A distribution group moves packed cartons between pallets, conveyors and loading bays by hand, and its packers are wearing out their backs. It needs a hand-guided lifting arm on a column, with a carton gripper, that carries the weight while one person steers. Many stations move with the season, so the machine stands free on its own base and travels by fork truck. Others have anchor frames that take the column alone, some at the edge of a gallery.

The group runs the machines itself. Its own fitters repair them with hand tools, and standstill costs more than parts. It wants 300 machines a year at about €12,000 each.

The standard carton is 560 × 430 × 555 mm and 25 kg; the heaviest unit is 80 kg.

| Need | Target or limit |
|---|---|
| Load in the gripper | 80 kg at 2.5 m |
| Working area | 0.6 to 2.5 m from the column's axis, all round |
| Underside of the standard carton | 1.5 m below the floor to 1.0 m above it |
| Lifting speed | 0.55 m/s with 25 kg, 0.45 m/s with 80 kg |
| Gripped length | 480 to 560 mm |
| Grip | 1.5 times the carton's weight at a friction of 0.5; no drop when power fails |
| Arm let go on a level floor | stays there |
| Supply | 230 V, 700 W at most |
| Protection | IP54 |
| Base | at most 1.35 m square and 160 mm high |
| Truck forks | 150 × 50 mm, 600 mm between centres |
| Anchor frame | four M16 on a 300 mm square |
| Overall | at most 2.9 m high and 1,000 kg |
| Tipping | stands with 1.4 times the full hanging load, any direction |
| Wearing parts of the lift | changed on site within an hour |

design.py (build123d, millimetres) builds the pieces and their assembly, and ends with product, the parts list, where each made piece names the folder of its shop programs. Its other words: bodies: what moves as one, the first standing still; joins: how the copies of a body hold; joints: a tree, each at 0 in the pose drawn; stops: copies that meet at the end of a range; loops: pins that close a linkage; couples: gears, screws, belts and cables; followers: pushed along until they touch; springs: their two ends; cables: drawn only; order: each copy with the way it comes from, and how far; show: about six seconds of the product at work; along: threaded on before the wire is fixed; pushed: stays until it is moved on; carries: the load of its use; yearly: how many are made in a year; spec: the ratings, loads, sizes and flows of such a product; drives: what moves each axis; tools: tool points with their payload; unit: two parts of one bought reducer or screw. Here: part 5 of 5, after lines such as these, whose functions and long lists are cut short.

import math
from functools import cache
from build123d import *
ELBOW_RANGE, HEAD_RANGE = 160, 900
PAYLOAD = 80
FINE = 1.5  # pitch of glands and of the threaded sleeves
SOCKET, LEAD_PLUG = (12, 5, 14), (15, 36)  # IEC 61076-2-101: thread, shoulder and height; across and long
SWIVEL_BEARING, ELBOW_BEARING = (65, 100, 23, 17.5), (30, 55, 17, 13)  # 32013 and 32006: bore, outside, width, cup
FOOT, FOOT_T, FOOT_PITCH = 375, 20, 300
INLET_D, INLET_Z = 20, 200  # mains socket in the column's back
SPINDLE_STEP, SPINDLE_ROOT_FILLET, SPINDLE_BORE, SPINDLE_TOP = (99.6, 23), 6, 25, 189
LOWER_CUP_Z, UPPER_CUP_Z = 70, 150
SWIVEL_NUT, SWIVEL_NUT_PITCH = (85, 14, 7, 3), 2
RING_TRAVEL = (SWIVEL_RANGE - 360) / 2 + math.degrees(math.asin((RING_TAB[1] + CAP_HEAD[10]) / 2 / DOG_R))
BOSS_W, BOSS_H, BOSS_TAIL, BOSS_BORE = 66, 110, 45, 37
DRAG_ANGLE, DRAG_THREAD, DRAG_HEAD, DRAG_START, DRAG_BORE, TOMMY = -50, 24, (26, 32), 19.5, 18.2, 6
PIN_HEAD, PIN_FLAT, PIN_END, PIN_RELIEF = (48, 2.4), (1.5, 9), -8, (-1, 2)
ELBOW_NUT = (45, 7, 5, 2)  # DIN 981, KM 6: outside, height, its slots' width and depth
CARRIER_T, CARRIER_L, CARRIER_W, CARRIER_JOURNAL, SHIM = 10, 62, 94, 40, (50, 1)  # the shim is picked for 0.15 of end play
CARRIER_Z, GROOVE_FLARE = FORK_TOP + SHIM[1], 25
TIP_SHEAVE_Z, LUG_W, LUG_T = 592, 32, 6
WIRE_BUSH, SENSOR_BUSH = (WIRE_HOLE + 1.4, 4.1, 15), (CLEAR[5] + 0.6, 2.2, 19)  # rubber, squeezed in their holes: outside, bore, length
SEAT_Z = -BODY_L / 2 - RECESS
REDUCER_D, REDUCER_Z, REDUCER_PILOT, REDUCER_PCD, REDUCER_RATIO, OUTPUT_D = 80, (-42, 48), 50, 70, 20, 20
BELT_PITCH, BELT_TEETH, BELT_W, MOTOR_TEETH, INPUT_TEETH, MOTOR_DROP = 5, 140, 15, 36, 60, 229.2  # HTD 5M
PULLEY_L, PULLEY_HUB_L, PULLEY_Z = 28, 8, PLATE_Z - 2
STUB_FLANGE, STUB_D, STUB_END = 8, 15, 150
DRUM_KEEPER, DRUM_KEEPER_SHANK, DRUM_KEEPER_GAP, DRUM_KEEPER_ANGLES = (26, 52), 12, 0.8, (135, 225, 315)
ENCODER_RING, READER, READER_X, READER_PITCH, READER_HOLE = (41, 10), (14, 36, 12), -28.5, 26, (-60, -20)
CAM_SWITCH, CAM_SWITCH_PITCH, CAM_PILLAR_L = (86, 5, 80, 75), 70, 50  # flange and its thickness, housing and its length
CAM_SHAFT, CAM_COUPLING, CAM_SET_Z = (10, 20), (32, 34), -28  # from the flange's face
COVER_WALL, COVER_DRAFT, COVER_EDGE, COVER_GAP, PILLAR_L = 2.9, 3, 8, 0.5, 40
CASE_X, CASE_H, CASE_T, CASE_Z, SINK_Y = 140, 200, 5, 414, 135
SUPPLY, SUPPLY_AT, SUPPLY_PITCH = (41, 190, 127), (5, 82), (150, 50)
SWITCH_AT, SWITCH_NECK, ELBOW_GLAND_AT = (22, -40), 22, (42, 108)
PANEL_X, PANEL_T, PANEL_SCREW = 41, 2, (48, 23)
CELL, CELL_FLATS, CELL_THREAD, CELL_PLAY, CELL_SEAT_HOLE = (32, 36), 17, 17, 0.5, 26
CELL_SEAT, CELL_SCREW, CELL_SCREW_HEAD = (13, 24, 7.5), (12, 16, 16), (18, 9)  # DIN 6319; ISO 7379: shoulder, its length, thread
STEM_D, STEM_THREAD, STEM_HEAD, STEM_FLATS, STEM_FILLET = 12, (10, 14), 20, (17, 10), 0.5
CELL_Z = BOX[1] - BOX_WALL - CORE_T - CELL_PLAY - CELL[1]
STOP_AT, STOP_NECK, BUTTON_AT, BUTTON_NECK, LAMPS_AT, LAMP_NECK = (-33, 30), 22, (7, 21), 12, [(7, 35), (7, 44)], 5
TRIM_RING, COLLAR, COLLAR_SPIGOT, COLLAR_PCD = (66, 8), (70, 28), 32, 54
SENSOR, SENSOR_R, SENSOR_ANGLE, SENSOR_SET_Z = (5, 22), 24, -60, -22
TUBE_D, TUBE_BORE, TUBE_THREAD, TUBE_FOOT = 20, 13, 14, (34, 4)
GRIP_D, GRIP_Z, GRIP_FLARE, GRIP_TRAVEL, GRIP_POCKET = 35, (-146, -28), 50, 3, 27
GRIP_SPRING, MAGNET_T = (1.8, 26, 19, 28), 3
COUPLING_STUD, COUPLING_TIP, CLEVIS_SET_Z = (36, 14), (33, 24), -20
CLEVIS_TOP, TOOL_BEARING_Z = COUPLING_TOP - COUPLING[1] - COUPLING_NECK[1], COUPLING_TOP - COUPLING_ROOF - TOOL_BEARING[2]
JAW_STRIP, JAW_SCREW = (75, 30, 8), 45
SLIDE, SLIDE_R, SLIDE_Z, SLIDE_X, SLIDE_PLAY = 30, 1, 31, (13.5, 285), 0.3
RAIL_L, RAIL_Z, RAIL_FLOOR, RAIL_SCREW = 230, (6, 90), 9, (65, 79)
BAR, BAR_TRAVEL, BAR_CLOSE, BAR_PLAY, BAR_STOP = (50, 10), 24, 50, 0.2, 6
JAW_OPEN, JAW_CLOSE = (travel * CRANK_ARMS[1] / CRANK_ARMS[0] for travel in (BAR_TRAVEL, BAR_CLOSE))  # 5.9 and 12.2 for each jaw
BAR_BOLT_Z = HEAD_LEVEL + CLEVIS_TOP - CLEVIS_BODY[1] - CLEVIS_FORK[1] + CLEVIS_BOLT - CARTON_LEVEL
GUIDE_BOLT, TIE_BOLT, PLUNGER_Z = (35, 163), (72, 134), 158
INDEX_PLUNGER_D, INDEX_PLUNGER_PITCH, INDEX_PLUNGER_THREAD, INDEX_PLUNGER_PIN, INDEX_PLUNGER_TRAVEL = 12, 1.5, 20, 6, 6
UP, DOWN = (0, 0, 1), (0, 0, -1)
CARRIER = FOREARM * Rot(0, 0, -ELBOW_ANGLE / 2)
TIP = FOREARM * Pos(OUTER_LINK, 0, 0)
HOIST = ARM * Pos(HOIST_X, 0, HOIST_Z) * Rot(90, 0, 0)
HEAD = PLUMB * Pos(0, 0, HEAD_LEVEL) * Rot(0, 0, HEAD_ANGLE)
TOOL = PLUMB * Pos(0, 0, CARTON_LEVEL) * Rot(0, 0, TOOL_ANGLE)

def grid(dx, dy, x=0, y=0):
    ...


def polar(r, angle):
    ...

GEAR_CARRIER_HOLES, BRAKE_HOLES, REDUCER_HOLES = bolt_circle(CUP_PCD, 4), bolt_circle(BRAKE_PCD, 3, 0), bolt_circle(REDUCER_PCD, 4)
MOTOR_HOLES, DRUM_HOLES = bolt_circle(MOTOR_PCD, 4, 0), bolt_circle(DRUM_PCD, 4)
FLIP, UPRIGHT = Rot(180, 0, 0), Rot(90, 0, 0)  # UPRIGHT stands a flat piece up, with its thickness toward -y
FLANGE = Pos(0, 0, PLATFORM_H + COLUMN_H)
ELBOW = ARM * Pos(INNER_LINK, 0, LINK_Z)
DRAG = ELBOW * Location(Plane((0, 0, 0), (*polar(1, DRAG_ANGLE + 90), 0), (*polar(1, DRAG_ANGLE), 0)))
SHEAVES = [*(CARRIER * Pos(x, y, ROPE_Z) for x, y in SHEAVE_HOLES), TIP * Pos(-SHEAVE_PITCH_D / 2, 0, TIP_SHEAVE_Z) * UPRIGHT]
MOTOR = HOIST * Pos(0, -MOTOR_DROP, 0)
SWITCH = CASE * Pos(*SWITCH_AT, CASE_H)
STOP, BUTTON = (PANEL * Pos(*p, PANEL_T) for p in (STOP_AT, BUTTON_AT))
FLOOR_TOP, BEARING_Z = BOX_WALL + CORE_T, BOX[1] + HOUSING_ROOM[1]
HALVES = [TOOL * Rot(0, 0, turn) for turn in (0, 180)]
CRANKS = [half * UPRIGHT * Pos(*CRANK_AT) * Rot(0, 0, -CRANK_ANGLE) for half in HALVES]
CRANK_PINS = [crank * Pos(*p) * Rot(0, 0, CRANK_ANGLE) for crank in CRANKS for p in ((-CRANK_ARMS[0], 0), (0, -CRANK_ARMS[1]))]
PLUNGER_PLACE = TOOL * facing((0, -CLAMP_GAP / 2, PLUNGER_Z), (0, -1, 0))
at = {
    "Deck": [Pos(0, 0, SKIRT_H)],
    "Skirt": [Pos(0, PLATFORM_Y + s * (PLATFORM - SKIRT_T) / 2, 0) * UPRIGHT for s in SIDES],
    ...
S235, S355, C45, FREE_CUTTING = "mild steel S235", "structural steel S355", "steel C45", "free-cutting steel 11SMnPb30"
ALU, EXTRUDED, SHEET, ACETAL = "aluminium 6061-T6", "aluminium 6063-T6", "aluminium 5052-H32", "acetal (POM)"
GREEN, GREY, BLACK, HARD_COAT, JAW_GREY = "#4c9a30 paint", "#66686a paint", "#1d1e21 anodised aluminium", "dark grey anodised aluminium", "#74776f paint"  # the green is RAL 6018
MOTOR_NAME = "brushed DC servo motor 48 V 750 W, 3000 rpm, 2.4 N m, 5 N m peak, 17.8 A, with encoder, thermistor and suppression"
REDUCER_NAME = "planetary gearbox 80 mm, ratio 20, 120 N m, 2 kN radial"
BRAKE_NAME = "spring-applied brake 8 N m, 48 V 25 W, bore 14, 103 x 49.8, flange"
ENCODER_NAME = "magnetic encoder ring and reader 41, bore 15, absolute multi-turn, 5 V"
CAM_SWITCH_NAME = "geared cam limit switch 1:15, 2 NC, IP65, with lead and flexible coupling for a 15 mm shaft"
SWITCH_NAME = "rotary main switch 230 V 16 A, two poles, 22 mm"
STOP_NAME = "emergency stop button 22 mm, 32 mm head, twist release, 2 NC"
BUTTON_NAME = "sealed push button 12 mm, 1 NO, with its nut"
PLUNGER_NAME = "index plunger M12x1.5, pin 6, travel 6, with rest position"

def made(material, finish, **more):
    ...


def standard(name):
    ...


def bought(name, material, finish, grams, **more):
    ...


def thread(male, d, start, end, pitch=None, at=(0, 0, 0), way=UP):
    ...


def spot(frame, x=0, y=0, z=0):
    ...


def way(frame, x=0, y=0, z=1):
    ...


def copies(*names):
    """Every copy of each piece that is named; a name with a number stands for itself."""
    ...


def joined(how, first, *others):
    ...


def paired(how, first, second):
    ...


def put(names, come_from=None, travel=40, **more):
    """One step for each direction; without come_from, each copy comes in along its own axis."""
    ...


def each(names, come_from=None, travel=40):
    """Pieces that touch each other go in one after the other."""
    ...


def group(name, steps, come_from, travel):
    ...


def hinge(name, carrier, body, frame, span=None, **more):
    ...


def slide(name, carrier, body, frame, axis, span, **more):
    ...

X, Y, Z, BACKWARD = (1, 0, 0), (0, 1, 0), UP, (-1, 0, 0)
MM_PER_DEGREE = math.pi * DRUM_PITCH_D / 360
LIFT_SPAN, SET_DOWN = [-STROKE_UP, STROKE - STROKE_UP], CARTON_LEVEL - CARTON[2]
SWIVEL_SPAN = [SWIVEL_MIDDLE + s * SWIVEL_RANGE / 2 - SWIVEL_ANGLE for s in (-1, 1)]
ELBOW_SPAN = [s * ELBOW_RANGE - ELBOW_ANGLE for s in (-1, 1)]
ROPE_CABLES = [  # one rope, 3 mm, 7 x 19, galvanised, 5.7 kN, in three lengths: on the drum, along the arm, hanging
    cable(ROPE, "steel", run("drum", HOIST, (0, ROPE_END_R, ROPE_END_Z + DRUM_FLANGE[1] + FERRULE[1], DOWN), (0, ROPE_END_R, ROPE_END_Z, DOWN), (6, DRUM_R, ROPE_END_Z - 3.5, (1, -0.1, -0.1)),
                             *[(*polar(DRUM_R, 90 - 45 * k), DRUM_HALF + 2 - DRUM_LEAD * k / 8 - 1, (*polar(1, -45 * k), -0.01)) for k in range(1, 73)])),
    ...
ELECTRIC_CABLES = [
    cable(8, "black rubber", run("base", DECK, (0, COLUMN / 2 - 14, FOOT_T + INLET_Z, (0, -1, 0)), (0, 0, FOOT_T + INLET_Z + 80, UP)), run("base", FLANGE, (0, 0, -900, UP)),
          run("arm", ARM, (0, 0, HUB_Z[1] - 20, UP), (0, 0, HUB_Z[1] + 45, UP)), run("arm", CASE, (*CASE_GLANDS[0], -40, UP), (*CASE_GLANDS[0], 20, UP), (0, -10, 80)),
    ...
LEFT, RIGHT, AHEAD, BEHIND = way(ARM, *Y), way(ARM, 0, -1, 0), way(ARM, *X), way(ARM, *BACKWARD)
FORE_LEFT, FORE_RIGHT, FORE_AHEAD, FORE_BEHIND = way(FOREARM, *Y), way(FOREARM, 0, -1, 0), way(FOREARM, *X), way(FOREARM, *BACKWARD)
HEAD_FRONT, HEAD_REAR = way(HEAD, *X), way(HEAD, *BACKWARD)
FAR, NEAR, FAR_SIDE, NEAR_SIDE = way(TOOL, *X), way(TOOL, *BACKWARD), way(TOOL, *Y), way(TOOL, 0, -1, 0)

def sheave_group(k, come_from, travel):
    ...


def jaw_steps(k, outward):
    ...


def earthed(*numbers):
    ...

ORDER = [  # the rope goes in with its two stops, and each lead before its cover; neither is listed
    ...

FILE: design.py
    *group("bracket", [*put("Hub"), *put("Hub web-1", DOWN), *put("Hub web-2"), *put("Cheek-1", LEFT), *put("Cheek-2", RIGHT), *put("Swivel bearing cup-1", DOWN, 70), *put("Swivel bearing cup-2", UP, 50),
                       *put("Stop dog screw, Blanking screw"), {"put": ["Stop dog nut-1"], "path": [[0, 0, 15], [120 * v for v in AHEAD]]}], UP, 200),
    *put("Swivel bearing cone-2", UP, 50), *each("Swivel nut, Hub cap, Hub cap screw, Hub gland"), *earthed(5),
    *group("links", [  # cups and seals are pressed into the boss; the greased pin slides in, and the set screw holds it while its nut is tightened
        *put("Inner tube"), *put("Root plate", BEHIND), *put("Hoist spacer", BEHIND), *put("Elbow boss", AHEAD), *put("Cross bar-1", DOWN), *put("Cross bar-2"),
        *put("Elbow seal"), *put("Elbow spacer", UP, 100), *[s for k in (1, 2) for s in put(f"Elbow bearing cup-{k}, Elbow bearing cone-{k}")], *put("Bearing shield"), *put("Elbow buffer"), *put("Cable clip-1, Cable clip-2"), *put("Clip screw-1, Clip screw-2"),
        *group("outer link", [*put("Outer tube"), *put("Fork top"), *put("Fork bottom", DOWN), *put("Fork side-1", FORE_LEFT), *put("Fork side-2", FORE_RIGHT), *put("Fork striker", FORE_BEHIND), *put("Tube end"),
                              *group("tip", [*put("Tip plate"), *put("Tip lug", DOWN), *put("Tip band", UP)], UP, 70), *put("Neck plate-1", FORE_LEFT), *put("Neck plate-2", FORE_RIGHT)], FORE_AHEAD, 90),
        *put("Fork shim", FORE_LEFT, 60), *each("Carrier shim, Sheave carrier"), *put("Elbow pin", UP, 170), *each("Elbow pin set screw, Elbow nut"),
    ], AHEAD, 190),
    *each("Root washer, Root bolt, Cross bar washer, Cross bar bolt"), *each("Tip socket, Lead plug-1, Cable clip-3, Clip screw-3", None, 20),
    *group("drag", [*put("Drag screw"), *each("Drag spring, Drag pad", [-v for v in way(DRAG)])], way(DRAG), 25),
    *put("Sheave post"), *sheave_group(1, UP, 30), *sheave_group(2, UP, 30), *put("Sheave spacer-1, Sheave spacer-2"), *each("Sheave cover, Sheave screw"),
    *group("tip sheave", [*sheave_group(3, UP, 30), *put("Sheave spacer-3"), *put("Sheave spacer-4", FORE_LEFT)], DOWN, 70), *put("Tip pin"), *put("Tip pin clip", DOWN, 20),
    *put("Rope keeper, Rope guard", DOWN, 50), *put("Keeper screw"),
    *group("hoist", [
        *put("Drive plate"), *put("Input bearing outer ring, Input bearing inner ring"), *put("Input shaft", None, 60), *put("Shaft key-2, Shaft key-3"),
        *put("Brake, Brake rotor", None, 100), *put("Brake screw", None, 60),
        *group("reducer", [*put("Gear carrier"), *put("Reducer, Reducer input, Reducer output"), *put("Reducer screw")], RIGHT, 100), *put("Gear carrier screw"),
        *group("drum", [*put("Drum"), *put("Drum rope stop", None, 35)], RIGHT, 120), *each("Drum set screw, Drum shaft, Drum shaft screw"),
        *[step for k, angle in enumerate(DRUM_KEEPER_ANGLES) for step in put(f"Drum keeper-{k + 1}", way(HOIST, *polar(1, angle), 0), 30)], *put("Drum keeper screw"),
        *put("Drum bearing outer ring, Drum bearing inner ring", RIGHT, 60),
        *group("body", [*put("Hoist body"), *put("Body dowel, Hoist pilot pin")], RIGHT, 280), *put("Drive plate screw"), *each("Inspection cover, Inspection cover screw"),
        *put("End plate", RIGHT, 60), *each("End plate screw, Tab screw, Rating plate, Drum encoder ring, Encoder set screw, Drum encoder reader, Reader screw"),
        *put("Cam switch pillar"), *put("Cam switch, Cam switch shaft", None, 60), *each("Cam switch screw, Cam switch set screw"),
        *put("Rope guide", AHEAD), *put("Rope guide screw"), *put("Motor, Motor rotor", None, 60), *each("Motor washer, Motor screw"),
        *put("Pulley spacer", LEFT), *put("Shaft key-1"), *put("Input pulley, Motor pulley", LEFT), *put("Input pulley set screw, Motor pulley set screw"),
        {"put": ["Timing belt-1"], "in_place": "wound"},  # with the motor slid up, it is hooked over the small pulley and pushed onto the large one, then tensioned
        *put("Cover pillar"), *put("Belt cover", LEFT, 60), *put("Belt cover screw"),
        *group("case", [*put("Case front"), *put("Heat sink", BEHIND), *each("Front wall screw, Braking resistor, Resistor screw with thread lock, Sink strip, Strip screw")], BEHIND, 40),
        *each("Case screw, Wire bush, Cooling block, Cooling block screw, Thermal pad, Drive board spacer, Drive board, Drive board screw"), *earthed(2),
        *group("bottom", [*each("Case bottom, Case gland"), *earthed(1, 4)], DOWN, 30),
        *group("top", [*put("Case top"), *put("Main switch, Main switch knob"), *put("Main switch contacts", DOWN), *earthed(3)], UP, 60), *each("Lid screw, Angle gland"),
        *group("rear", [*put("Case rear"), *each("Case gasket, Gasket sleeve, Power supply", AHEAD), *put("Supply screw")], BEHIND, 60), *put("Rear wall screw"),
    ], BEHIND, 60), *put("Hoist screw", None, 55),
    *group("head", [
        *put("Head box"), *put("Cell plate", HEAD_REAR, 120), *group("floor", each("Floor plate, Head board spacer, Head board, Head board screw"), HEAD_REAR, 120),
        *put("Load cell", HEAD_FRONT, 80), *each("Load cell seat, Load cell screw"),
        *group("swivel", [*put("Swivel housing"), *put("Swivel bush"), *put("Thrust bearing washer, Thrust bearing race", DOWN, 50), *each("Rope anchor, Rope ferrule", DOWN, 70), *put("Anchor clip", HEAD_REAR, 20)], UP, 30),
        *put("Housing screw", None, 65), *put("Head socket, Service plug"), *put("Lead plug-2"), *each("Trim ring, Collar", DOWN), *put("Collar screw"),
        {"put": ["Grip sensor-1"], "path": [[0, 0, FLOOR_TOP + TRIM_RING[1] + SENSOR[1] + 1], [60 * v for v in HEAD_FRONT]]},  # from inside the box, so that its plug stays there
        *put("Sensor set screw"), {"put": ["Sensor lead bush-1"], "path": [[0, 0, SENSOR_BUSH[2] + 1], [60 * v for v in HEAD_FRONT]]},
        *group("grip", [*put("Grip tube"), *put("Stem bush-1", DOWN), *each("Grip spring-2, Grip, Grip magnet, Grip spring-1", UP, 160)], DOWN, 50),
        *group("stem", [*put("Stem"), *put("Tool bearing race, Tool bearing washer", UP, 220), *group("coupling", each("Coupling, Stem bush-2"), UP, 260), *put("Coupling bush", DOWN)], DOWN, 200),
        *put("Clevis", DOWN), *put("Clevis set screw"),
        *group("panel", [*put("Head panel"), *put("Stop button, Stop button head"), *put("Stop button contacts", HEAD_REAR), *put("Float button, Float lamp, Alarm lamp"), *put("Float button nut", HEAD_REAR)], HEAD_FRONT, 50),
        *each("Head back, Panel screw"),
    ], DOWN, 60),

    *group("clamp", [
        *put("Slide guide"), *jaw_steps(1, FAR), *jaw_steps(2, NEAR),
        *group("linkage", [*put("Lifting bar", UP), *put("Bar stop pin"), *each("Crank, Crank block", DOWN), *put("Crank pin"), *put("Crank pin clip", DOWN, 20)], UP, 60),
        *put("Bar guide-1", FAR_SIDE), *put("Bar guide-2", NEAR_SIDE), *put("Clamp side-1", FAR_SIDE), *put("Tie spacer, Crank axle", NEAR_SIDE, 65), *put("Clamp side-2", NEAR_SIDE),
        *each("Slide guide screw with thread lock, Clamp bolt, Clamp nut", None, 75), *put("Clamp hood", UP, 110), *put("Hood screw"), *put("Hold-open plunger, Hold-open plunger pin"),
    ], DOWN, 50), *each("Clevis bolt, Clevis nut", None, 50), *put("Carton", DOWN, 180),
]

PIECES = {
    "Deck": made(S235, GREY),
    "Skirt": made(S235, GREY),
    "Platform rib": made(S235, GREY),
    "Foot": made(S235, GREEN),
    "Foot washer": standard("ISO7089 M16"),
    "Foot bolt": standard("ISO4017 M16x50"),
    "Column": made(S355, GREEN),
    "Mains inlet": bought("mains inlet socket 230 V 16 A, L N PE, M20 x 1.5, metal shell on PE", "zinc", "black paint", 45, threads=[thread(True, INLET_D, 0, -14, FINE)]),
    "Column flange": made(S355, GREEN),
    "Spindle": made("alloy steel 42CrMo4", "blackened steel", threads=[thread(True, SWIVEL_BEARING[0], UPPER_CUP_Z + SWIVEL_BEARING[2] - 2, SPINDLE_TOP, SWIVEL_NUT_PITCH)]),
    "Spindle screw": standard("ISO4762 M10x25"),
    "Stop pin": standard("ISO2338 16x26"),
    "Stop ring": made(S355, "zinc steel"),
    "Swivel bearing cup": bought("taper roller bearing 32013, 65 x 100 x 23", "bearing steel 100Cr6", "ground steel", 200),
    "Swivel bearing cone": bought("taper roller bearing 32013, 65 x 100 x 23", "bearing steel 100Cr6", "ground steel", 430),
    "Swivel seal": standard("ORING 94x3.5"),
    "Swivel nut": bought("self-locking slotted ring nut M65 x 2", "steel", "zinc steel", 235, threads=[thread(False, SWIVEL_BEARING[0], 0, SWIVEL_NUT[1], SWIVEL_NUT_PITCH)]),
    "Hub": made(S355, GREEN),
    "Hub web": made(S355, GREEN),
    "Cheek": made(S355, GREEN),
    "Stop dog screw": standard("ISO4762 M10x20"),
    "Stop dog nut": standard("ISO7040 M10"),
    "Blanking screw": standard("ISO7380 M8x10"),
    "Hub cap": made(S235, GREEN),
    "Hub cap screw": standard("ISO7380 M5x10"),
    "Hub gland": bought("cable gland M16 x 1.5, IP68", "PA6", "black plastic", 10, threads=[thread(True, 16, 0, -8, FINE)]),
    "Root plate": made(S355, GREEN),
    "Inner tube": made(S355, GREEN),
    "Cross bar": made(S355, GREEN),
    "Elbow boss": made(S355, GREEN, threads=[thread(False, DRAG_THREAD, BOSS_BORE / 2, BOSS_W / 2, FINE, way=(*polar(1, DRAG_ANGLE), 0))]),
    "Root washer": standard("ISO7089 M10"),
    "Root bolt": standard("ISO4017 M10x25"),
    "Cross bar washer": standard("ISO7089 M12"),
    "Cross bar bolt": standard("ISO4017 M12x30"),
    "Elbow buffer": bought("push-in rubber buffer 28 x 10, for a hole of 8", "rubber NR", "black rubber", 8),
    "Cable clip": bought("P-clip for a 7 mm cable, M4", "PA6", "black plastic", 2),
    "Clip screw": standard("ISO7380 M4x8"),
    "Elbow seal": bought("rotary shaft seal 35 x 47 x 7, type A", "rubber NBR", "black rubber", 10),
    "Elbow spacer": made("alloy steel 42CrMo4", "blackened steel"),
    "Elbow bearing cup": bought("taper roller bearing 32006, 30 x 55 x 17", "bearing steel 100Cr6", "ground steel", 58),
    "Elbow bearing cone": bought("taper roller bearing 32006, 30 x 55 x 17", "bearing steel 100Cr6", "ground steel", 112),
    "Bearing shield": made(C45, "zinc steel"),
    "Fork shim": bought("shim ring 30 x 42 x 1, DIN 988", "steel", "steel", 5),
    "Drag screw": made(FREE_CUTTING, "zinc steel", threads=[thread(True, DRAG_THREAD, DRAG_START, BOSS_W / 2, FINE)]),
    "Drag pad": made("phenolic laminate", "#6b4423 plastic"),
    "Drag spring": bought("stack of disc springs DIN 2093 A, 18 x 9.2 x 1, six packs of four, free length 26.4", "spring steel", "blackened steel", 35),
    "Fork top": made(S355, GREEN),
    "Fork bottom": made(S355, GREEN),
    "Fork side": made(S355, GREEN),
    "Fork striker": made(S355, GREEN),
    "Outer tube": made(S355, GREEN),
    "Tube end": made(S355, GREEN),
    "Tip socket": bought("panel socket M12, keyed, 8 poles, with leads, for M16 x 1.5, IP67", "brass", "nickel", 24, threads=[thread(True, 16, 0, -8, FINE), thread(True, SOCKET[0], *SOCKET[1:], 1)]),
    "Neck plate": made(S355, GREEN),
    "Tip plate": made(S355, GREEN),
    "Tip band": made(S235, GREEN),
    "Tip lug": made(S355, GREEN),
    "Rope keeper": made(S355, GREEN),
    "Rope guard": made(S235, "zinc steel"),
    "Keeper screw": standard("ISO7380 M5x12"),
    "Tip pin": made(C45, "zinc steel"),
    "Tip pin clip": standard("DIN6799 8"),
    "Elbow pin": made("alloy steel 42CrMo4", "blackened steel", threads=[thread(True, ELBOW_BEARING[0], PIN_RELIEF[0], PIN_END, FINE)]),
    "Elbow nut": bought("slotted ring nut DIN 981, KM 6, M30 x 1.5, with thread lock", "steel", "blackened steel", 44, threads=[thread(False, ELBOW_BEARING[0], 0, ELBOW_NUT[1], FINE)]),
    "Elbow pin set screw": standard("ISO4026 M8x20"),
    "Carrier shim": bought("shim ring 40 x 50 x 1, DIN 988", "steel", "steel", 4),
    "Sheave carrier": made("phosphor bronze", "bronze"),
    "Sheave post": made(C45, "zinc steel"),
    "Sheave": made(C45, "zinc steel"),
    "Sheave bearing outer ring": standard("BEARING 6200"),
    "Sheave bearing inner ring": standard("BEARING 6200"),
    "Sheave circlip": bought("internal circlip DIN 472, 30 x 1.2", "spring steel", "blackened steel", 2, flexible=True),
    "Sheave spacer": made(FREE_CUTTING, "zinc steel"),
    "Sheave cover": made(S235, "#3a3c40 paint"),
    "Sheave screw": standard("ISO10642 M6x35"),
    "Drive plate": made(ALU, "aluminium"),
    "Input bearing outer ring": standard("BEARING 6002"),
    "Input bearing inner ring": standard("BEARING 6002"),
    "Input shaft": made(C45, "steel"),
    "Shaft key": bought("parallel key DIN 6885 A, 5 x 5 x 18", "steel C45", "steel", 3),
    "Brake": bought(BRAKE_NAME, "mild steel S235", "zinc steel", 1750),
    "Brake rotor": bought(BRAKE_NAME, "steel", "black linings", 144),
    "Brake screw": standard("ISO4762 M5x60"),
    "Gear carrier": made(ALU, "aluminium"),
    "Gear carrier screw": standard("ISO4762 M6x25"),
    "Reducer": bought(REDUCER_NAME, "steel", "blackened steel", 1700, threads=[thread(False, 6, REDUCER_Z[0], REDUCER_Z[0] + 12, at=(*p, 0)) for p in REDUCER_HOLES]),
    "Reducer input": bought(REDUCER_NAME, "steel", "steel", 90),
    "Reducer output": bought(REDUCER_NAME, "steel", "steel", 950),
    "Reducer screw": standard("ISO4762 M6x20"),
    "Drum": made(C45, "blackened steel"),
    "Drum set screw": standard("ISO4026 M6x12"),
    "Drum rope stop": bought("screw-on stop for 3 mm wire rope", "steel", "zinc steel", 4),
    "Drum shaft": made(C45, "zinc steel"),
    "Drum shaft screw": standard("ISO4762 M6x20"),
    "Drum keeper": made(ALU, HARD_COAT),
    "Drum keeper screw": standard("ISO10642 M6x30"),
    "Hoist body": made(EXTRUDED, "aluminium"),
    "Body dowel": standard("ISO2338 5x16"),
    "Hoist pilot pin": standard("ISO2338 8x40"),
    "Inspection cover": made(SHEET, "aluminium"),
    "Inspection cover screw": standard("ISO7380 M4x12"),
    "Drive plate screw": standard("ISO4762 M6x30"),
    "End plate": made(ALU, "aluminium"),
    "End plate screw": standard("ISO7380 M6x25"),
    "Tab screw": standard("ISO7380 M8x10"),
    "Rating plate": bought("self-adhesive rating plate 70 x 46 x 0.5", "aluminium", "aluminium", 4),
    "Drum bearing outer ring": standard("BEARING 6003"),
    "Drum bearing inner ring": standard("BEARING 6003"),
    "Drum encoder ring": bought(ENCODER_NAME, "steel", "steel", 60, threads=[thread(False, 4, STUB_D / 2, ENCODER_RING[0] / 2, at=(0, 0, ENCODER_RING[1] / 2), way=(1, 0, 0))]),
    "Encoder set screw": standard("ISO4026 M4x8"),
    "Drum encoder reader": bought(ENCODER_NAME, "zinc", "grey plastic", 25),
    "Reader screw": standard("ISO4762 M3x20"),
    "Cam switch pillar": bought("hexagon standoff M5 x 50, male and female", "steel", "zinc steel", 19, threads=[thread(True, 5, 0, -8), thread(False, 5, CAM_PILLAR_L, CAM_PILLAR_L - 10)]),
    "Cam switch": bought(CAM_SWITCH_NAME, "PA6", "black plastic", 450),
    "Cam switch shaft": bought(CAM_SWITCH_NAME, "aluminium", "aluminium", 75, threads=[thread(False, 4, STUB_D / 2, CAM_COUPLING[0] / 2, at=(0, 0, CAM_SET_Z), way=(1, 0, 0))]),
    "Cam switch screw": standard("ISO7380 M5x12"),
    "Cam switch set screw": standard("ISO4026 M4x8"),
    "Rope guide": made(ACETAL, "black plastic"),
    "Rope guide screw": standard("ISO7380 M4x12"),
    "Motor": bought(MOTOR_NAME, "steel", "black paint", 6000, threads=[thread(False, 6, 0, 16, at=(*p, 0)) for p in MOTOR_HOLES]),
    "Motor rotor": bought(MOTOR_NAME, "steel", "steel", 2900),
    "Motor washer": standard("ISO7089 M6"),
    "Motor screw": standard("ISO4762 M6x30"),
    "Pulley spacer": made(FREE_CUTTING, "zinc steel"),
    "Input pulley": bought("pulley 60-5M-15 without flanges, rebored to 15, with keyway", "aluminium 6061", "aluminium", 385, threads=[thread(False, 6, 9.8, 25, at=(0, 0, -PULLEY_HUB_L / 2), way=(1, 0, 0))]),
    "Input pulley set screw": standard("ISO4026 M6x12"),
    "Motor pulley": bought("flanged pulley 36-5M-15, rebored to 12, with keyway", "aluminium 6061", "aluminium", 135, threads=[thread(False, 5, 7.8, 19, at=(0, 0, -PULLEY_HUB_L / 2), way=(1, 0, 0))]),
    "Motor pulley set screw": standard("ISO4026 M5x10"),
    "Timing belt": bought(f"timing belt HTD 5M, {BELT_W} wide, endless, {BELT_TEETH * BELT_PITCH} long", "rubber", "black rubber", 34, flexible=True),
    "Cover pillar": bought("hexagon standoff M5 x 40, male and female", "steel", "zinc steel", 16, threads=[thread(True, 5, 0, -8), thread(False, 5, PILLAR_L, PILLAR_L - 10)]),
    "Belt cover": made("ABS", "black plastic"),
    "Belt cover screw": standard("ISO7380 M5x10"),
    "Hoist spacer": made(S355, GREEN),
    "Hoist screw": standard("ISO4762 M8x50"),
    "Case front": made(SHEET, BLACK),
    "Case rear": made(SHEET, BLACK),
    "Case gasket": made("foam", "black foam"),
    "Gasket sleeve": bought("spacer sleeve 4.3 x 8 x 2", "aluminium", "aluminium", 0.2),
    "Heat sink": made(EXTRUDED, BLACK),
    "Front wall screw": standard("ISO10642 M4x12"),
    "Rear wall screw": standard("ISO10642 M4x16"),
    "Case screw": standard("ISO7380 M6x12"),
    "Wire bush": bought("sealing grommet for a 10 mm hole and a 4 mm cable, 15 long", "rubber EPDM", "black rubber", 1.5),
    "Sink strip": made(ALU, "aluminium"),
    "Strip screw": standard("ISO7380 M5x16"),
    "Braking resistor": bought("aluminium-clad braking resistor 4.7 ohm 200 W with thermal switch", "aluminium", "aluminium", 190),
    "Resistor screw with thread lock": standard("ISO7380 M4x8"),
    "Power supply": bought("enclosed power supply 230 V to 48 V, 1000 W, 21 A, 190 x 127 x 41, with PFC, fuse and fan", "aluminium", "aluminium", 1250, threads=[thread(False, 4, 0, 7, at=(0, *p), way=(1, 0, 0)) for p in grid(*SUPPLY_PITCH)]),
    "Supply screw": standard("ISO7380 M4x10"),
    "Cooling block": made(ALU, "aluminium"),
    "Cooling block screw": standard("ISO10642 M4x12"),
    "Thermal pad": bought("insulating thermal pad 60 x 25 x 2.5, 5 W/mK, self-adhesive", "silicone", "grey rubber", 11),
    "Drive board": made("FR4", "green plastic"),
    "Drive board spacer": bought("spacer sleeve 3.2 x 6 x 10", "aluminium", "aluminium", 0.6),
    "Drive board screw": standard("ISO7045 M3x16"),
    "Case top": made(SHEET, BLACK),
    "Case bottom": made(SHEET, BLACK),
    "Lid screw": standard("ISO7380 M4x12"),
    "Case gland": bought("cable gland M16 x 1.5, IP68", "PA6", "black plastic", 10, threads=[thread(True, 16, 0, -8, FINE)]),
    "Angle gland": bought("angled cable gland M16 x 1.5, IP68", "PA6", "black plastic", 18, threads=[thread(True, 16, 0, -8, FINE)]),
    "Earth terminal": bought("serrated ring terminal M4, 1.5 mm2", "copper", "tin", 1),
    "Earth screw": standard("ISO7380 M4x6"),
    "Main switch": bought(SWITCH_NAME, "PA6", "grey plastic", 30, threads=[thread(True, SWITCH_NECK, -CASE_T, -CASE_T - 8, 1)]),
    "Main switch knob": bought(SWITCH_NAME, "PA6", "black plastic", 20),
    "Main switch contacts": bought(SWITCH_NAME, "PA6", "grey plastic", 80, threads=[thread(False, SWITCH_NECK, 0, -10, 1)]),
    "Rope anchor": made(C45, "zinc steel"),
    "Rope ferrule": bought("swaged end stop for 3 mm wire rope", "steel", "zinc steel", 4),
    "Anchor clip": standard("DIN6799 8"),
    "Thrust bearing race": bought("axial ball bearing 10 x 24 x 9, DIN 711", "bearing steel 100Cr6", "ground steel", 12),
    "Thrust bearing washer": bought("axial ball bearing 10 x 24 x 9, DIN 711", "bearing steel 100Cr6", "ground steel", 7),
    "Swivel bush": bought("sintered bronze bush 10 x 14 x 10", "sintered bronze", "bronze", 5),
    "Swivel housing": made(ALU, "aluminium"),
    "Housing screw": standard("ISO4762 M5x60"),
    "Head box": made(EXTRUDED, "aluminium"),
    "Cell plate": made(ALU, "aluminium"),
    "Floor plate": made(ALU, "aluminium"),
    "Sensor lead bush": bought("slit sealing grommet for a 5.5 mm hole and a 2 mm cable, 19 long", "rubber EPDM", "black rubber", 0.5),
    "Load cell": bought("in-line tension and compression load cell 200 kg, 2 mV/V, M10", "stainless steel 304", "stainless steel", 150, threads=[thread(False, 10, CELL[1], CELL[1] - CELL_THREAD), thread(False, 10, 0, CELL_THREAD)]),
    "Load cell seat": bought("spherical washer and its seat, DIN 6319 C and D, for M12", "steel", "blackened steel", 19),
    "Load cell screw": bought("shoulder screw ISO 7379, 12 x 16, M10", "steel", "blackened steel", 40, threads=[thread(True, 10, 0, -CELL_SCREW[2])]),
    "Head board": made("FR4", "green plastic"),
    "Head board spacer": bought("spacer sleeve 3.2 x 6 x 5", "aluminium", "aluminium", 0.3),
    "Head board screw": standard("ISO7045 M3x12"),
    "Head panel": made(SHEET, "aluminium"),
    "Head back": made(SHEET, "aluminium"),
    "Panel screw": standard("ISO7045 M3x8"),
    "Stop button": bought(STOP_NAME, "PA6", "black plastic", 12, threads=[thread(True, STOP_NECK, -PANEL_T, -10, 1)]),
    "Stop button head": bought(STOP_NAME, "PA6", "red plastic", 12),
    "Stop button contacts": bought(STOP_NAME, "PA6", "grey plastic", 16, threads=[thread(False, STOP_NECK, 0, -10, 1)]),
    "Float button": bought(BUTTON_NAME, "PA6", "grey plastic", 6, threads=[thread(True, BUTTON_NECK, 0, -12, 0.75)]),
    "Float button nut": bought(BUTTON_NAME, "brass", "nickel", 1.5, threads=[thread(False, BUTTON_NECK, 0, -2.5, 0.75)]),
    "Float lamp": bought("panel LED 5 mm, white, with its resistor for 5 V, 10 mA", "PC", "light grey plastic", 0.5),
    "Alarm lamp": bought("panel LED 5 mm, amber, with its resistor for 5 V, 10 mA", "PC", "#ffa010 plastic", 0.5),
    "Service plug": bought("snap-in hole plug 14 mm", "LDPE", "#3b4658 plastic", 0.7),
    "Head socket": bought("panel socket M12, keyed, 8 poles, with leads, for M12 x 1.5, IP67", "brass", "nickel", 17, threads=[thread(True, 12, 0, -8, FINE), thread(True, SOCKET[0], *SOCKET[1:], 1)]),
    "Lead plug": bought("plug M12, keyed, 8 poles, moulded on the coiled lead, IP67", "TPU", "black plastic", 12, threads=[thread(False, SOCKET[0], 0, SOCKET[2] - SOCKET[1], 1)]),
    "Trim ring": made(SHEET, BLACK),
    "Collar": made(ALU, "aluminium", threads=[thread(False, TUBE_D, 0, -TUBE_THREAD, FINE)]),
    "Collar screw": standard("ISO4762 M4x40"),
    "Grip sensor": bought("linear Hall sensor in a 5 mm barrel, 5 V", "stainless steel 304", "stainless steel", 3),
    "Sensor set screw": standard("ISO4026 M4x8"),
    "Grip tube": made("stainless steel 303", "stainless steel", threads=[thread(True, TUBE_D, 0, -TUBE_THREAD, FINE)]),
    "Grip": made(ACETAL, "black plastic"),
    "Grip magnet": bought("ring magnet 26.6 x 21 x 3, NdFeB", "neodymium", "nickel", 5),
    "Grip spring": made("spring steel", "steel"),
    "Stem": made(C45, "zinc steel", threads=[thread(True, 10, CELL_Z + 3, CELL_Z + STEM_THREAD[1])]),
    "Stem bush": bought("wrapped bush 12 x 14 x 10, lined with PTFE, ISO 3547", "phosphor bronze", "bronze", 3),
    "Tool bearing race": bought("axial ball bearing 12 x 26 x 9, DIN 711", "bearing steel 100Cr6", "ground steel", 14),
    "Tool bearing washer": bought("axial ball bearing 12 x 26 x 9, DIN 711", "bearing steel 100Cr6", "ground steel", 8),
    "Coupling": made(C45, "chrome", threads=[thread(True, COUPLING_STUD[0], CLEVIS_TOP - 3, CLEVIS_TOP - COUPLING_STUD[1], FINE)]),
    "Coupling bush": bought("sintered bronze bush 20 x 26 x 15", "sintered bronze", "bronze", 22),
    "Clevis": made(C45, "chrome", threads=[thread(False, COUPLING_STUD[0], 0, -COUPLING_STUD[1] - FINE, FINE)]),
    "Clevis set screw": standard("ISO4026 M6x10"),
    "Clevis bolt": standard("ISO4762 M10x45"),
    "Clevis nut": standard("ISO7040 M10"),
    "Lifting bar": made(S355, "#9c8a5e zinc steel"),
    "Bar stop pin": bought("grooved pin ISO 8740, 6 x 24", "steel", "zinc steel", 5),
    "Crank": made(S355, "zinc steel"),
    "Crank pin": made(C45, "zinc steel"),
    "Crank pin clip": standard("DIN6799 6"),
    "Crank block": made("phosphor bronze", "bronze"),
    "Crank axle": made(C45, "zinc steel"),
    "Slide guide": made(EXTRUDED, HARD_COAT),
    "Roller pin": bought("hardened and ground dowel pin ISO 8734, 10 m6 x 50", "bearing steel 100Cr6", "ground steel", 31),
    "Slide roller": bought("sealed needle support roller RNA 22/6-2RS, 10 x 19 x 11.8, 3.7 kN", "bearing steel 100Cr6", "ground steel", 18),
    "Jaw slide": made(S355, "zinc steel"),
    "Slide lug": made(S355, "zinc steel"),
    "Jaw": made(S355, JAW_GREY),
    "Jaw strip": made(S355, JAW_GREY),
    "Jaw tube": made(S235, JAW_GREY),
    "Jaw pad": made("rubber NR", "black rubber"),
    "Jaw knob": bought("star knob 30 with stud M8 x 45", "steel", "black plastic", 32, threads=[thread(True, 8, 0, -JAW_SCREW)]),
    "Jaw screw": standard("ISO7380 M8x45"),
    "Bar guide": made(ALU, HARD_COAT),
    "Clamp side": made(S235, JAW_GREY),
    "Slide guide screw with thread lock": standard("ISO7380 M6x12"),
    "Tie spacer": made(ALU, "aluminium"),
    "Clamp bolt": standard("ISO7380 M6x70"),
    "Clamp nut": standard("ISO7040 M6"),
    "Clamp hood": made("steel DC01", "#f5c211 paint"),
    "Hood screw": standard("ISO7380 M4x6"),
    "Hold-open plunger": bought(PLUNGER_NAME, "steel", "blackened steel", 16, threads=[thread(True, INDEX_PLUNGER_D, -1, -INDEX_PLUNGER_THREAD, INDEX_PLUNGER_PITCH)]),
    "Hold-open plunger pin": bought(PLUNGER_NAME, "steel", "#2c3550 plastic", 16),
    "Carton": bought("packed carton 560 x 430 x 555, 25 kg", "card", "#a97a4c card", 25000, prop=True),
}

product = {
    "name": "Column-mounted electric rope balancer arm with carton clamp",
    "yearly": 300,
    "pieces": {name: entry if "bought" in entry else {"folder": name.lower().replace(" ", "_"), **entry} for name, entry in PIECES.items()},
    "bodies": {
        "base": copies("Deck", "Swivel bearing cone"),
        "stop ring": copies("Stop ring"),
        "arm": copies("Hub", "Hub web", "Cheek", "Swivel bearing cup", "Stop dog screw", "Stop dog nut", "Blanking screw", "Hub cap", "Hub cap screw", "Hub gland", "Root plate", "Inner tube", "Cross bar",
                      "Elbow boss", "Root washer", "Root bolt", "Cross bar washer", "Cross bar bolt", "Elbow buffer", "Cable clip-1", "Cable clip-2", "Clip screw-1", "Clip screw-2",
                      "Elbow seal", "Elbow bearing cup", "Drag screw", "Drag pad", "Drag spring",
                      "Drive plate", "Input bearing outer ring", "Brake", "Brake screw", "Gear carrier", "Gear carrier screw", "Reducer", "Reducer screw", "Hoist body", "Body dowel", "Drive plate screw",
                      "Drum keeper", "Drum keeper screw", "Hoist pilot pin", "Inspection cover", "Inspection cover screw", "Cooling block", "Cooling block screw", "Thermal pad",
                      "End plate", "End plate screw", "Tab screw", "Rating plate", "Drum bearing outer ring", "Drum encoder reader", "Reader screw", "Cam switch pillar", "Cam switch", "Cam switch screw", "Rope guide", "Rope guide screw", "Motor", "Motor washer", "Motor screw", "Timing belt",
                      "Cover pillar", "Belt cover", "Belt cover screw", "Hoist spacer", "Hoist screw", "Case front", "Case rear", "Case gasket", "Gasket sleeve", "Heat sink",
                      "Front wall screw", "Rear wall screw", "Case screw", "Wire bush", "Sink strip",
                      "Strip screw", "Braking resistor", "Resistor screw with thread lock", "Power supply", "Supply screw", "Drive board", "Drive board spacer", "Drive board screw", "Case top", "Case bottom", "Lid screw",
                      "Case gland", "Angle gland", "Earth terminal", "Earth screw", "Main switch", "Main switch contacts"),
        "switch knob": copies("Main switch knob"),
        "rotor": copies("Motor rotor", "Motor pulley", "Motor pulley set screw"),
        "input shaft": copies("Input shaft", "Shaft key", "Input bearing inner ring", "Brake rotor", "Reducer input", "Pulley spacer", "Input pulley", "Input pulley set screw"),
        "drum": copies("Drum", "Reducer output", "Drum set screw", "Drum rope stop", "Drum shaft", "Drum shaft screw", "Drum bearing inner ring", "Drum encoder ring", "Encoder set screw",
                       "Cam switch shaft", "Cam switch set screw"),
        "forearm": copies("Outer tube", "Fork top", "Fork bottom", "Fork side", "Fork striker", "Fork shim", "Neck plate", "Tip plate", "Tip band", "Tip lug", "Rope keeper", "Rope guard", "Tip pin", "Tip pin clip", "Elbow pin", "Elbow bearing cone", "Elbow spacer", "Bearing shield",
                          "Elbow nut", "Elbow pin set screw", "Carrier shim", "Tube end", "Tip socket", "Lead plug-1", "Cable clip-3", "Clip screw-3", "Keeper screw",
                          "Sheave bearing inner ring-3", "Sheave spacer-3", "Sheave spacer-4"),
        "carrier": copies("Sheave carrier", "Sheave post", "Sheave bearing inner ring-1", "Sheave bearing inner ring-2", "Sheave spacer-1", "Sheave spacer-2", "Sheave cover", "Sheave screw"),
        **{f"sheave {k}": [f"Sheave-{k}", f"Sheave bearing outer ring-{k}", f"Sheave circlip-{k}"] for k in (1, 2, 3)},
        "rope end": copies("Rope anchor", "Rope ferrule", "Anchor clip", "Thrust bearing race"),
        "head": copies("Head box", "Swivel housing", "Thrust bearing washer", "Swivel bush", "Housing screw", "Cell plate", "Floor plate", "Sensor lead bush", "Load cell", "Load cell seat", "Load cell screw", "Head board", "Head board spacer", "Head board screw",
                       "Head panel", "Head back", "Panel screw", "Stop button", "Stop button contacts", "Float button", "Float button nut", "Float lamp", "Alarm lamp", "Service plug", "Head socket", "Lead plug-2", "Trim ring",
                       "Collar", "Collar screw", "Grip sensor", "Sensor set screw", "Grip tube", "Grip spring", "Stem", "Stem bush-1", "Tool bearing race"),
        "tool": copies("Coupling", "Stem bush-2", "Coupling bush", "Tool bearing washer", "Clevis", "Clevis set screw", "Clevis bolt", "Clevis nut", "Lifting bar", "Bar stop pin"),
        "stop button": copies("Stop button head"),
        "grip": copies("Grip", "Grip magnet"),
        "clamp": copies("Slide guide", "Bar guide", "Clamp side", "Slide guide screw with thread lock", "Tie spacer", "Clamp bolt", "Clamp nut", "Clamp hood", "Hood screw", "Hold-open plunger", "Crank axle", "Roller pin",
                        "Carton"),
        "plunger": copies("Hold-open plunger pin"),
        **{f"jaw {k}": [f"{n}-{k}" for n in ("Jaw", "Jaw strip", "Jaw slide", "Slide lug", "Jaw pad", "Jaw knob", "Jaw screw")] + [f"Jaw tube-{2 * k - j}" for j in (0, 1)] for k in (1, 2)},
        **{f"crank {k}": [f"{n}-{2 * k - j}" for n in ("Crank", "Crank pin", "Crank pin clip") for j in (0, 1)] for k in (1, 2)},
        **{f"block {k}": [f"Crank block-{k}"] for k in (1, 2)},
        **{f"roller {k + 1}": [copy] for k, copy in enumerate(copies("Slide roller"))},
    },
    "joins": [  # all welds are MAG fillets; set screws, the screws of moving parts and every thread that the load hangs on get thread lock
        *joined("weld", "Deck", "Skirt", "Platform rib"), *joined("weld", "Column", "Foot", "Column flange"), *joined("press", "Column flange", "Stop pin"),
        *joined("press", "Spindle", "Swivel bearing cone"), *joined("press", "Input shaft", "Reducer input"),  # the reducer's hub is a light press fit, and its key drives
        *joined("weld", "Hub web", "Hub", "Cheek"), *joined("press", "Hub", "Swivel bearing cup"),  # the hub is welded between its webs only
        *joined("weld", "Inner tube", "Root plate", "Cross bar", "Elbow boss"), *joined("weld", "Root plate", "Hoist spacer"), *joined("press", "Elbow boss", "Elbow bearing cup", "Elbow seal"), *joined("snap", "Elbow buffer", "Inner tube"),
        *joined("weld", "Fork striker", "Fork top", "Fork bottom"), *paired("weld", "Fork striker", "Fork side"),
        *joined("weld", "Fork side", "Fork top", "Fork bottom", "Outer tube"), *joined("weld", "Outer tube", "Fork top", "Tube end"), *joined("weld", "Neck plate", "Outer tube", "Tip plate"), *joined("weld", "Tip plate", "Tip band", "Tip lug"),
        *paired("press", "Sheave bearing outer ring", "Sheave"), *joined("press", "Body dowel", "Hoist body"), *joined("press", "Input bearing outer ring", "Drive plate"), *joined("press", "Input bearing inner ring", "Input shaft"),
        *joined("press", "Hoist pilot pin", "Hoist body"), *joined("glue", "Thermal pad", "Cooling block"), *joined("glue", "Rating plate", "End plate"), *joined("press", "Drum shaft", "Drum bearing inner ring"),
        *joined("press", "Swivel housing", "Swivel bush"), *joined("glue", "Head panel", "Float lamp", "Alarm lamp"), *joined("snap", "Service plug", "Head box"),
        *joined("press", "Grip tube", "Stem bush-1"), *joined("press", "Coupling", "Stem bush-2", "Coupling bush"), *joined("press", "Slide guide", "Roller pin"),
        *joined("press", "Wire bush", "Case front"), *joined("press", "Sensor lead bush", "Floor plate"), *joined("glue", "Case gasket", "Case rear"),
        *joined("glue", "Heat sink", "Case front", "Case top", "Case bottom"), *joined("glue", "Case front", "Case top", "Case bottom"),  # screws hold these; joints and screws are bedded in silicone against spray
        *joined("press", "Bar stop pin", "Lifting bar"), *paired("weld", "Slide lug", "Jaw slide"), *paired("weld", "Jaw strip", "Jaw"), *paired("glue", "Jaw pad", "Jaw"),
        *[[f"Jaw tube-{2 * k - j}", f"Jaw-{k}", "weld"] for k in (1, 2) for j in (0, 1)],
    ],
    "joints": [
        hinge("swivel", "base", "arm", FLANGE, SWIVEL_SPAN),  # swivel, elbow and head swivel are moved by hand
        hinge("stop ring", "base", "stop ring", FLANGE, [-RING_TRAVEL, RING_TRAVEL]),
        hinge("elbow", "arm", "forearm", ELBOW, ELBOW_SPAN, holds_by=["Drag pad-1", "Elbow spacer-1"]),
        {"name": "lift", "type": "cord", "on": "forearm", "moves": "rope end", "at": spot(TIP, 0, 0, TIP_SHEAVE_Z), "axis": list(DOWN), "range": LIFT_SPAN},
        hinge("head swivel", "rope end", "head", HEAD * Pos(0, 0, BEARING_Z), [-HEAD_RANGE, HEAD_RANGE]),  # a rope bears no torque, so there is no stop: the coiled lead takes this much twist and turns the head back
        hinge("tool swivel", "head", "tool", HEAD * Pos(0, 0, TOOL_BEARING_Z)),  # the load turns without end, and leaves head and lead as they are
        hinge("drum", "arm", "drum", HOIST * FLIP, [end / MM_PER_DEGREE for end in LIFT_SPAN]),
        hinge("input shaft", "arm", "input shaft", HOIST * Pos(0, 0, SEAT_Z) * FLIP),
        hinge("rotor", "arm", "rotor", MOTOR * FLIP),
        hinge("carrier", "forearm", "carrier", CARRIER * Pos(0, 0, CARRIER_Z + CARRIER_T / 2), holds_by="load"),  # the taut rope turns it back by half the elbow's angle
        *[hinge(f"sheave {k + 1}", body, f"sheave {k + 1}", SHEAVES[k]) for k, body in enumerate(("carrier", "carrier", "forearm"))],
        hinge("main switch", "arm", "switch knob", SWITCH, [0, 90]),
        slide("stop button", "head", "stop button", STOP, DOWN, [0, 4]),
        slide("grip", "head", "grip", HEAD * Pos(0, 0, sum(GRIP_Z) / 2), UP, [-GRIP_TRAVEL, GRIP_TRAVEL]),
        slide("clamp", "tool", "clamp", TOOL * Pos(0, 0, PLUNGER_Z), UP, [-BAR_CLOSE, BAR_TRAVEL], holds_by="load"),  # the carton ends its closing; the rest of the stroke follows one that is narrower or gives
        slide("plunger", "clamp", "plunger", PLUNGER_PLACE, DOWN, [0, INDEX_PLUNGER_TRAVEL], after={"clamp": BAR_TRAVEL}),
        *[slide(f"jaw {k + 1}", "clamp", f"jaw {k + 1}", half * Pos(RAIL_L / 4, 0, SLIDE_Z), X, [-JAW_CLOSE - 0.1, JAW_OPEN + 0.1]) for k, half in enumerate(HALVES)],
        *[hinge(f"crank {k + 1}", "clamp", f"crank {k + 1}", place) for k, place in enumerate(CRANKS)],
        *[slide(f"block {k + 1}", f"jaw {k + 1}", f"block {k + 1}", place, Y, [-0.3, 1.7]) for k, place in enumerate(at["Crank block"])],
        *[hinge(f"roller {k + 1}", "clamp", f"roller {k + 1}", place) for k, place in enumerate(at["Slide roller"])],
    ],
    "loops": [
        *[{"between": ["tool", f"crank {k + 1}"], "at": spot(pin), "axis": way(pin), "type": "slot", "along": way(pin, *X)} for k, pin in enumerate(CRANK_PINS[::2])],
        *[{"between": [f"crank {k + 1}", f"block {k + 1}"], "at": spot(pin), "axis": way(pin)} for k, pin in enumerate(CRANK_PINS[1::2])],
    ],
    "couples": [
        {"follows": "lift", "drive": "drum", "ratio": MM_PER_DEGREE, "drum": "Drum-1"},
        {"follows": "input shaft", "drive": "drum", "ratio": REDUCER_RATIO, "between": ["Reducer input-1", "Reducer output-1"], "unit": True},
        {"follows": "rotor", "drive": "input shaft", "between": ["Motor pulley-1", "Input pulley-1"], "belt": "Timing belt-1"},
    ],
    "followers": [{"joint": "stop ring", "between": ["Stop ring-1", "Stop dog screw-1"], "pushed": True}],
    "stops": [
        *[{"joint": "swivel", "at": end, "between": ["Stop pin-1", "Stop ring-1"]} for end in SWIVEL_SPAN],
        {"joint": "elbow", "at": ELBOW_SPAN[0], "between": ["Fork striker-2", "Elbow buffer-2"]},
        {"joint": "elbow", "at": ELBOW_SPAN[1], "between": ["Fork striker-1", "Elbow buffer-1"]},
        {"joint": "grip", "at": GRIP_TRAVEL, "between": ["Grip-1", "Collar-1"]},
        {"joint": "grip", "at": -GRIP_TRAVEL, "between": ["Grip-1", "Grip tube-1"]},
        {"joint": "clamp", "at": BAR_TRAVEL, "between": ["Bar stop pin-1", "Bar guide-1"]},
        {"joint": "clamp", "at": -BAR_CLOSE, "between": ["Crank-1", "Bar guide-2"]},
    ],
    "springs": [
        {"copy": "Grip spring-1", "from": ["head", spot(HEAD, 0, 0, -TUBE_THREAD)], "to": ["grip", spot(HEAD, 0, 0, -TUBE_THREAD - GRIP_SPRING[2])]},
        {"copy": "Grip spring-2", "from": ["head", spot(HEAD, 0, 0, GRIP_Z[0] - GRIP_TRAVEL)], "to": ["grip", spot(HEAD, 0, 0, GRIP_Z[0] - GRIP_TRAVEL + GRIP_SPRING[2])]},
    ],
    "cables": ROPE_CABLES + ELECTRIC_CABLES,
    # 33.3 to 1 at 91%: 1110 N on the rope at the motor's rating, 1260 N at the bridge's limit of 20 A, 0.61 m/s. The brake holds 160 N m.
    "drives": [{"joint": "drum", "by": ["Motor-1", "Motor rotor-1"], "rated": 72, "peak": 82, "speed": 540, "brake": True}],
    "tools": [{"on": "Clevis-1", "at": spot(TOOL, 0, 0, BAR_BOLT_Z - 10), "payload_kg": PAYLOAD}],
    "order": ORDER,
    "show": [
        {"move": {"drum": -120 / MM_PER_DEGREE}, "seconds": 1},
        {"move": {"swivel": 50, "elbow": -110, "carrier": 55, "head swivel": 30, "tool swivel": 90}, "seconds": 2},
        {"move": {"drum": SET_DOWN / MM_PER_DEGREE}, "seconds": 1.5},
        {"move": {"drum": (SET_DOWN + BAR_TRAVEL) / MM_PER_DEGREE, "clamp": BAR_TRAVEL}, "seconds": 0.5},
        {"move": {"drum": SET_DOWN / MM_PER_DEGREE, "clamp": 0}, "seconds": 0.5},
        {"move": {"drum": 0, "swivel": 0, "elbow": 0, "carrier": 0, "head swivel": 0, "tool swivel": 0}, "seconds": 2},
    ],
    "carries": [{"on": ["Clevis-1"], "newtons": round(9.81 * PAYLOAD)}],
    "spec": {"grams": 811000, "volts": 230, "watts": 700, "ip": 54, "mates": [["Foot-1", f"holes {FOOT_PITCH}"]]},
}
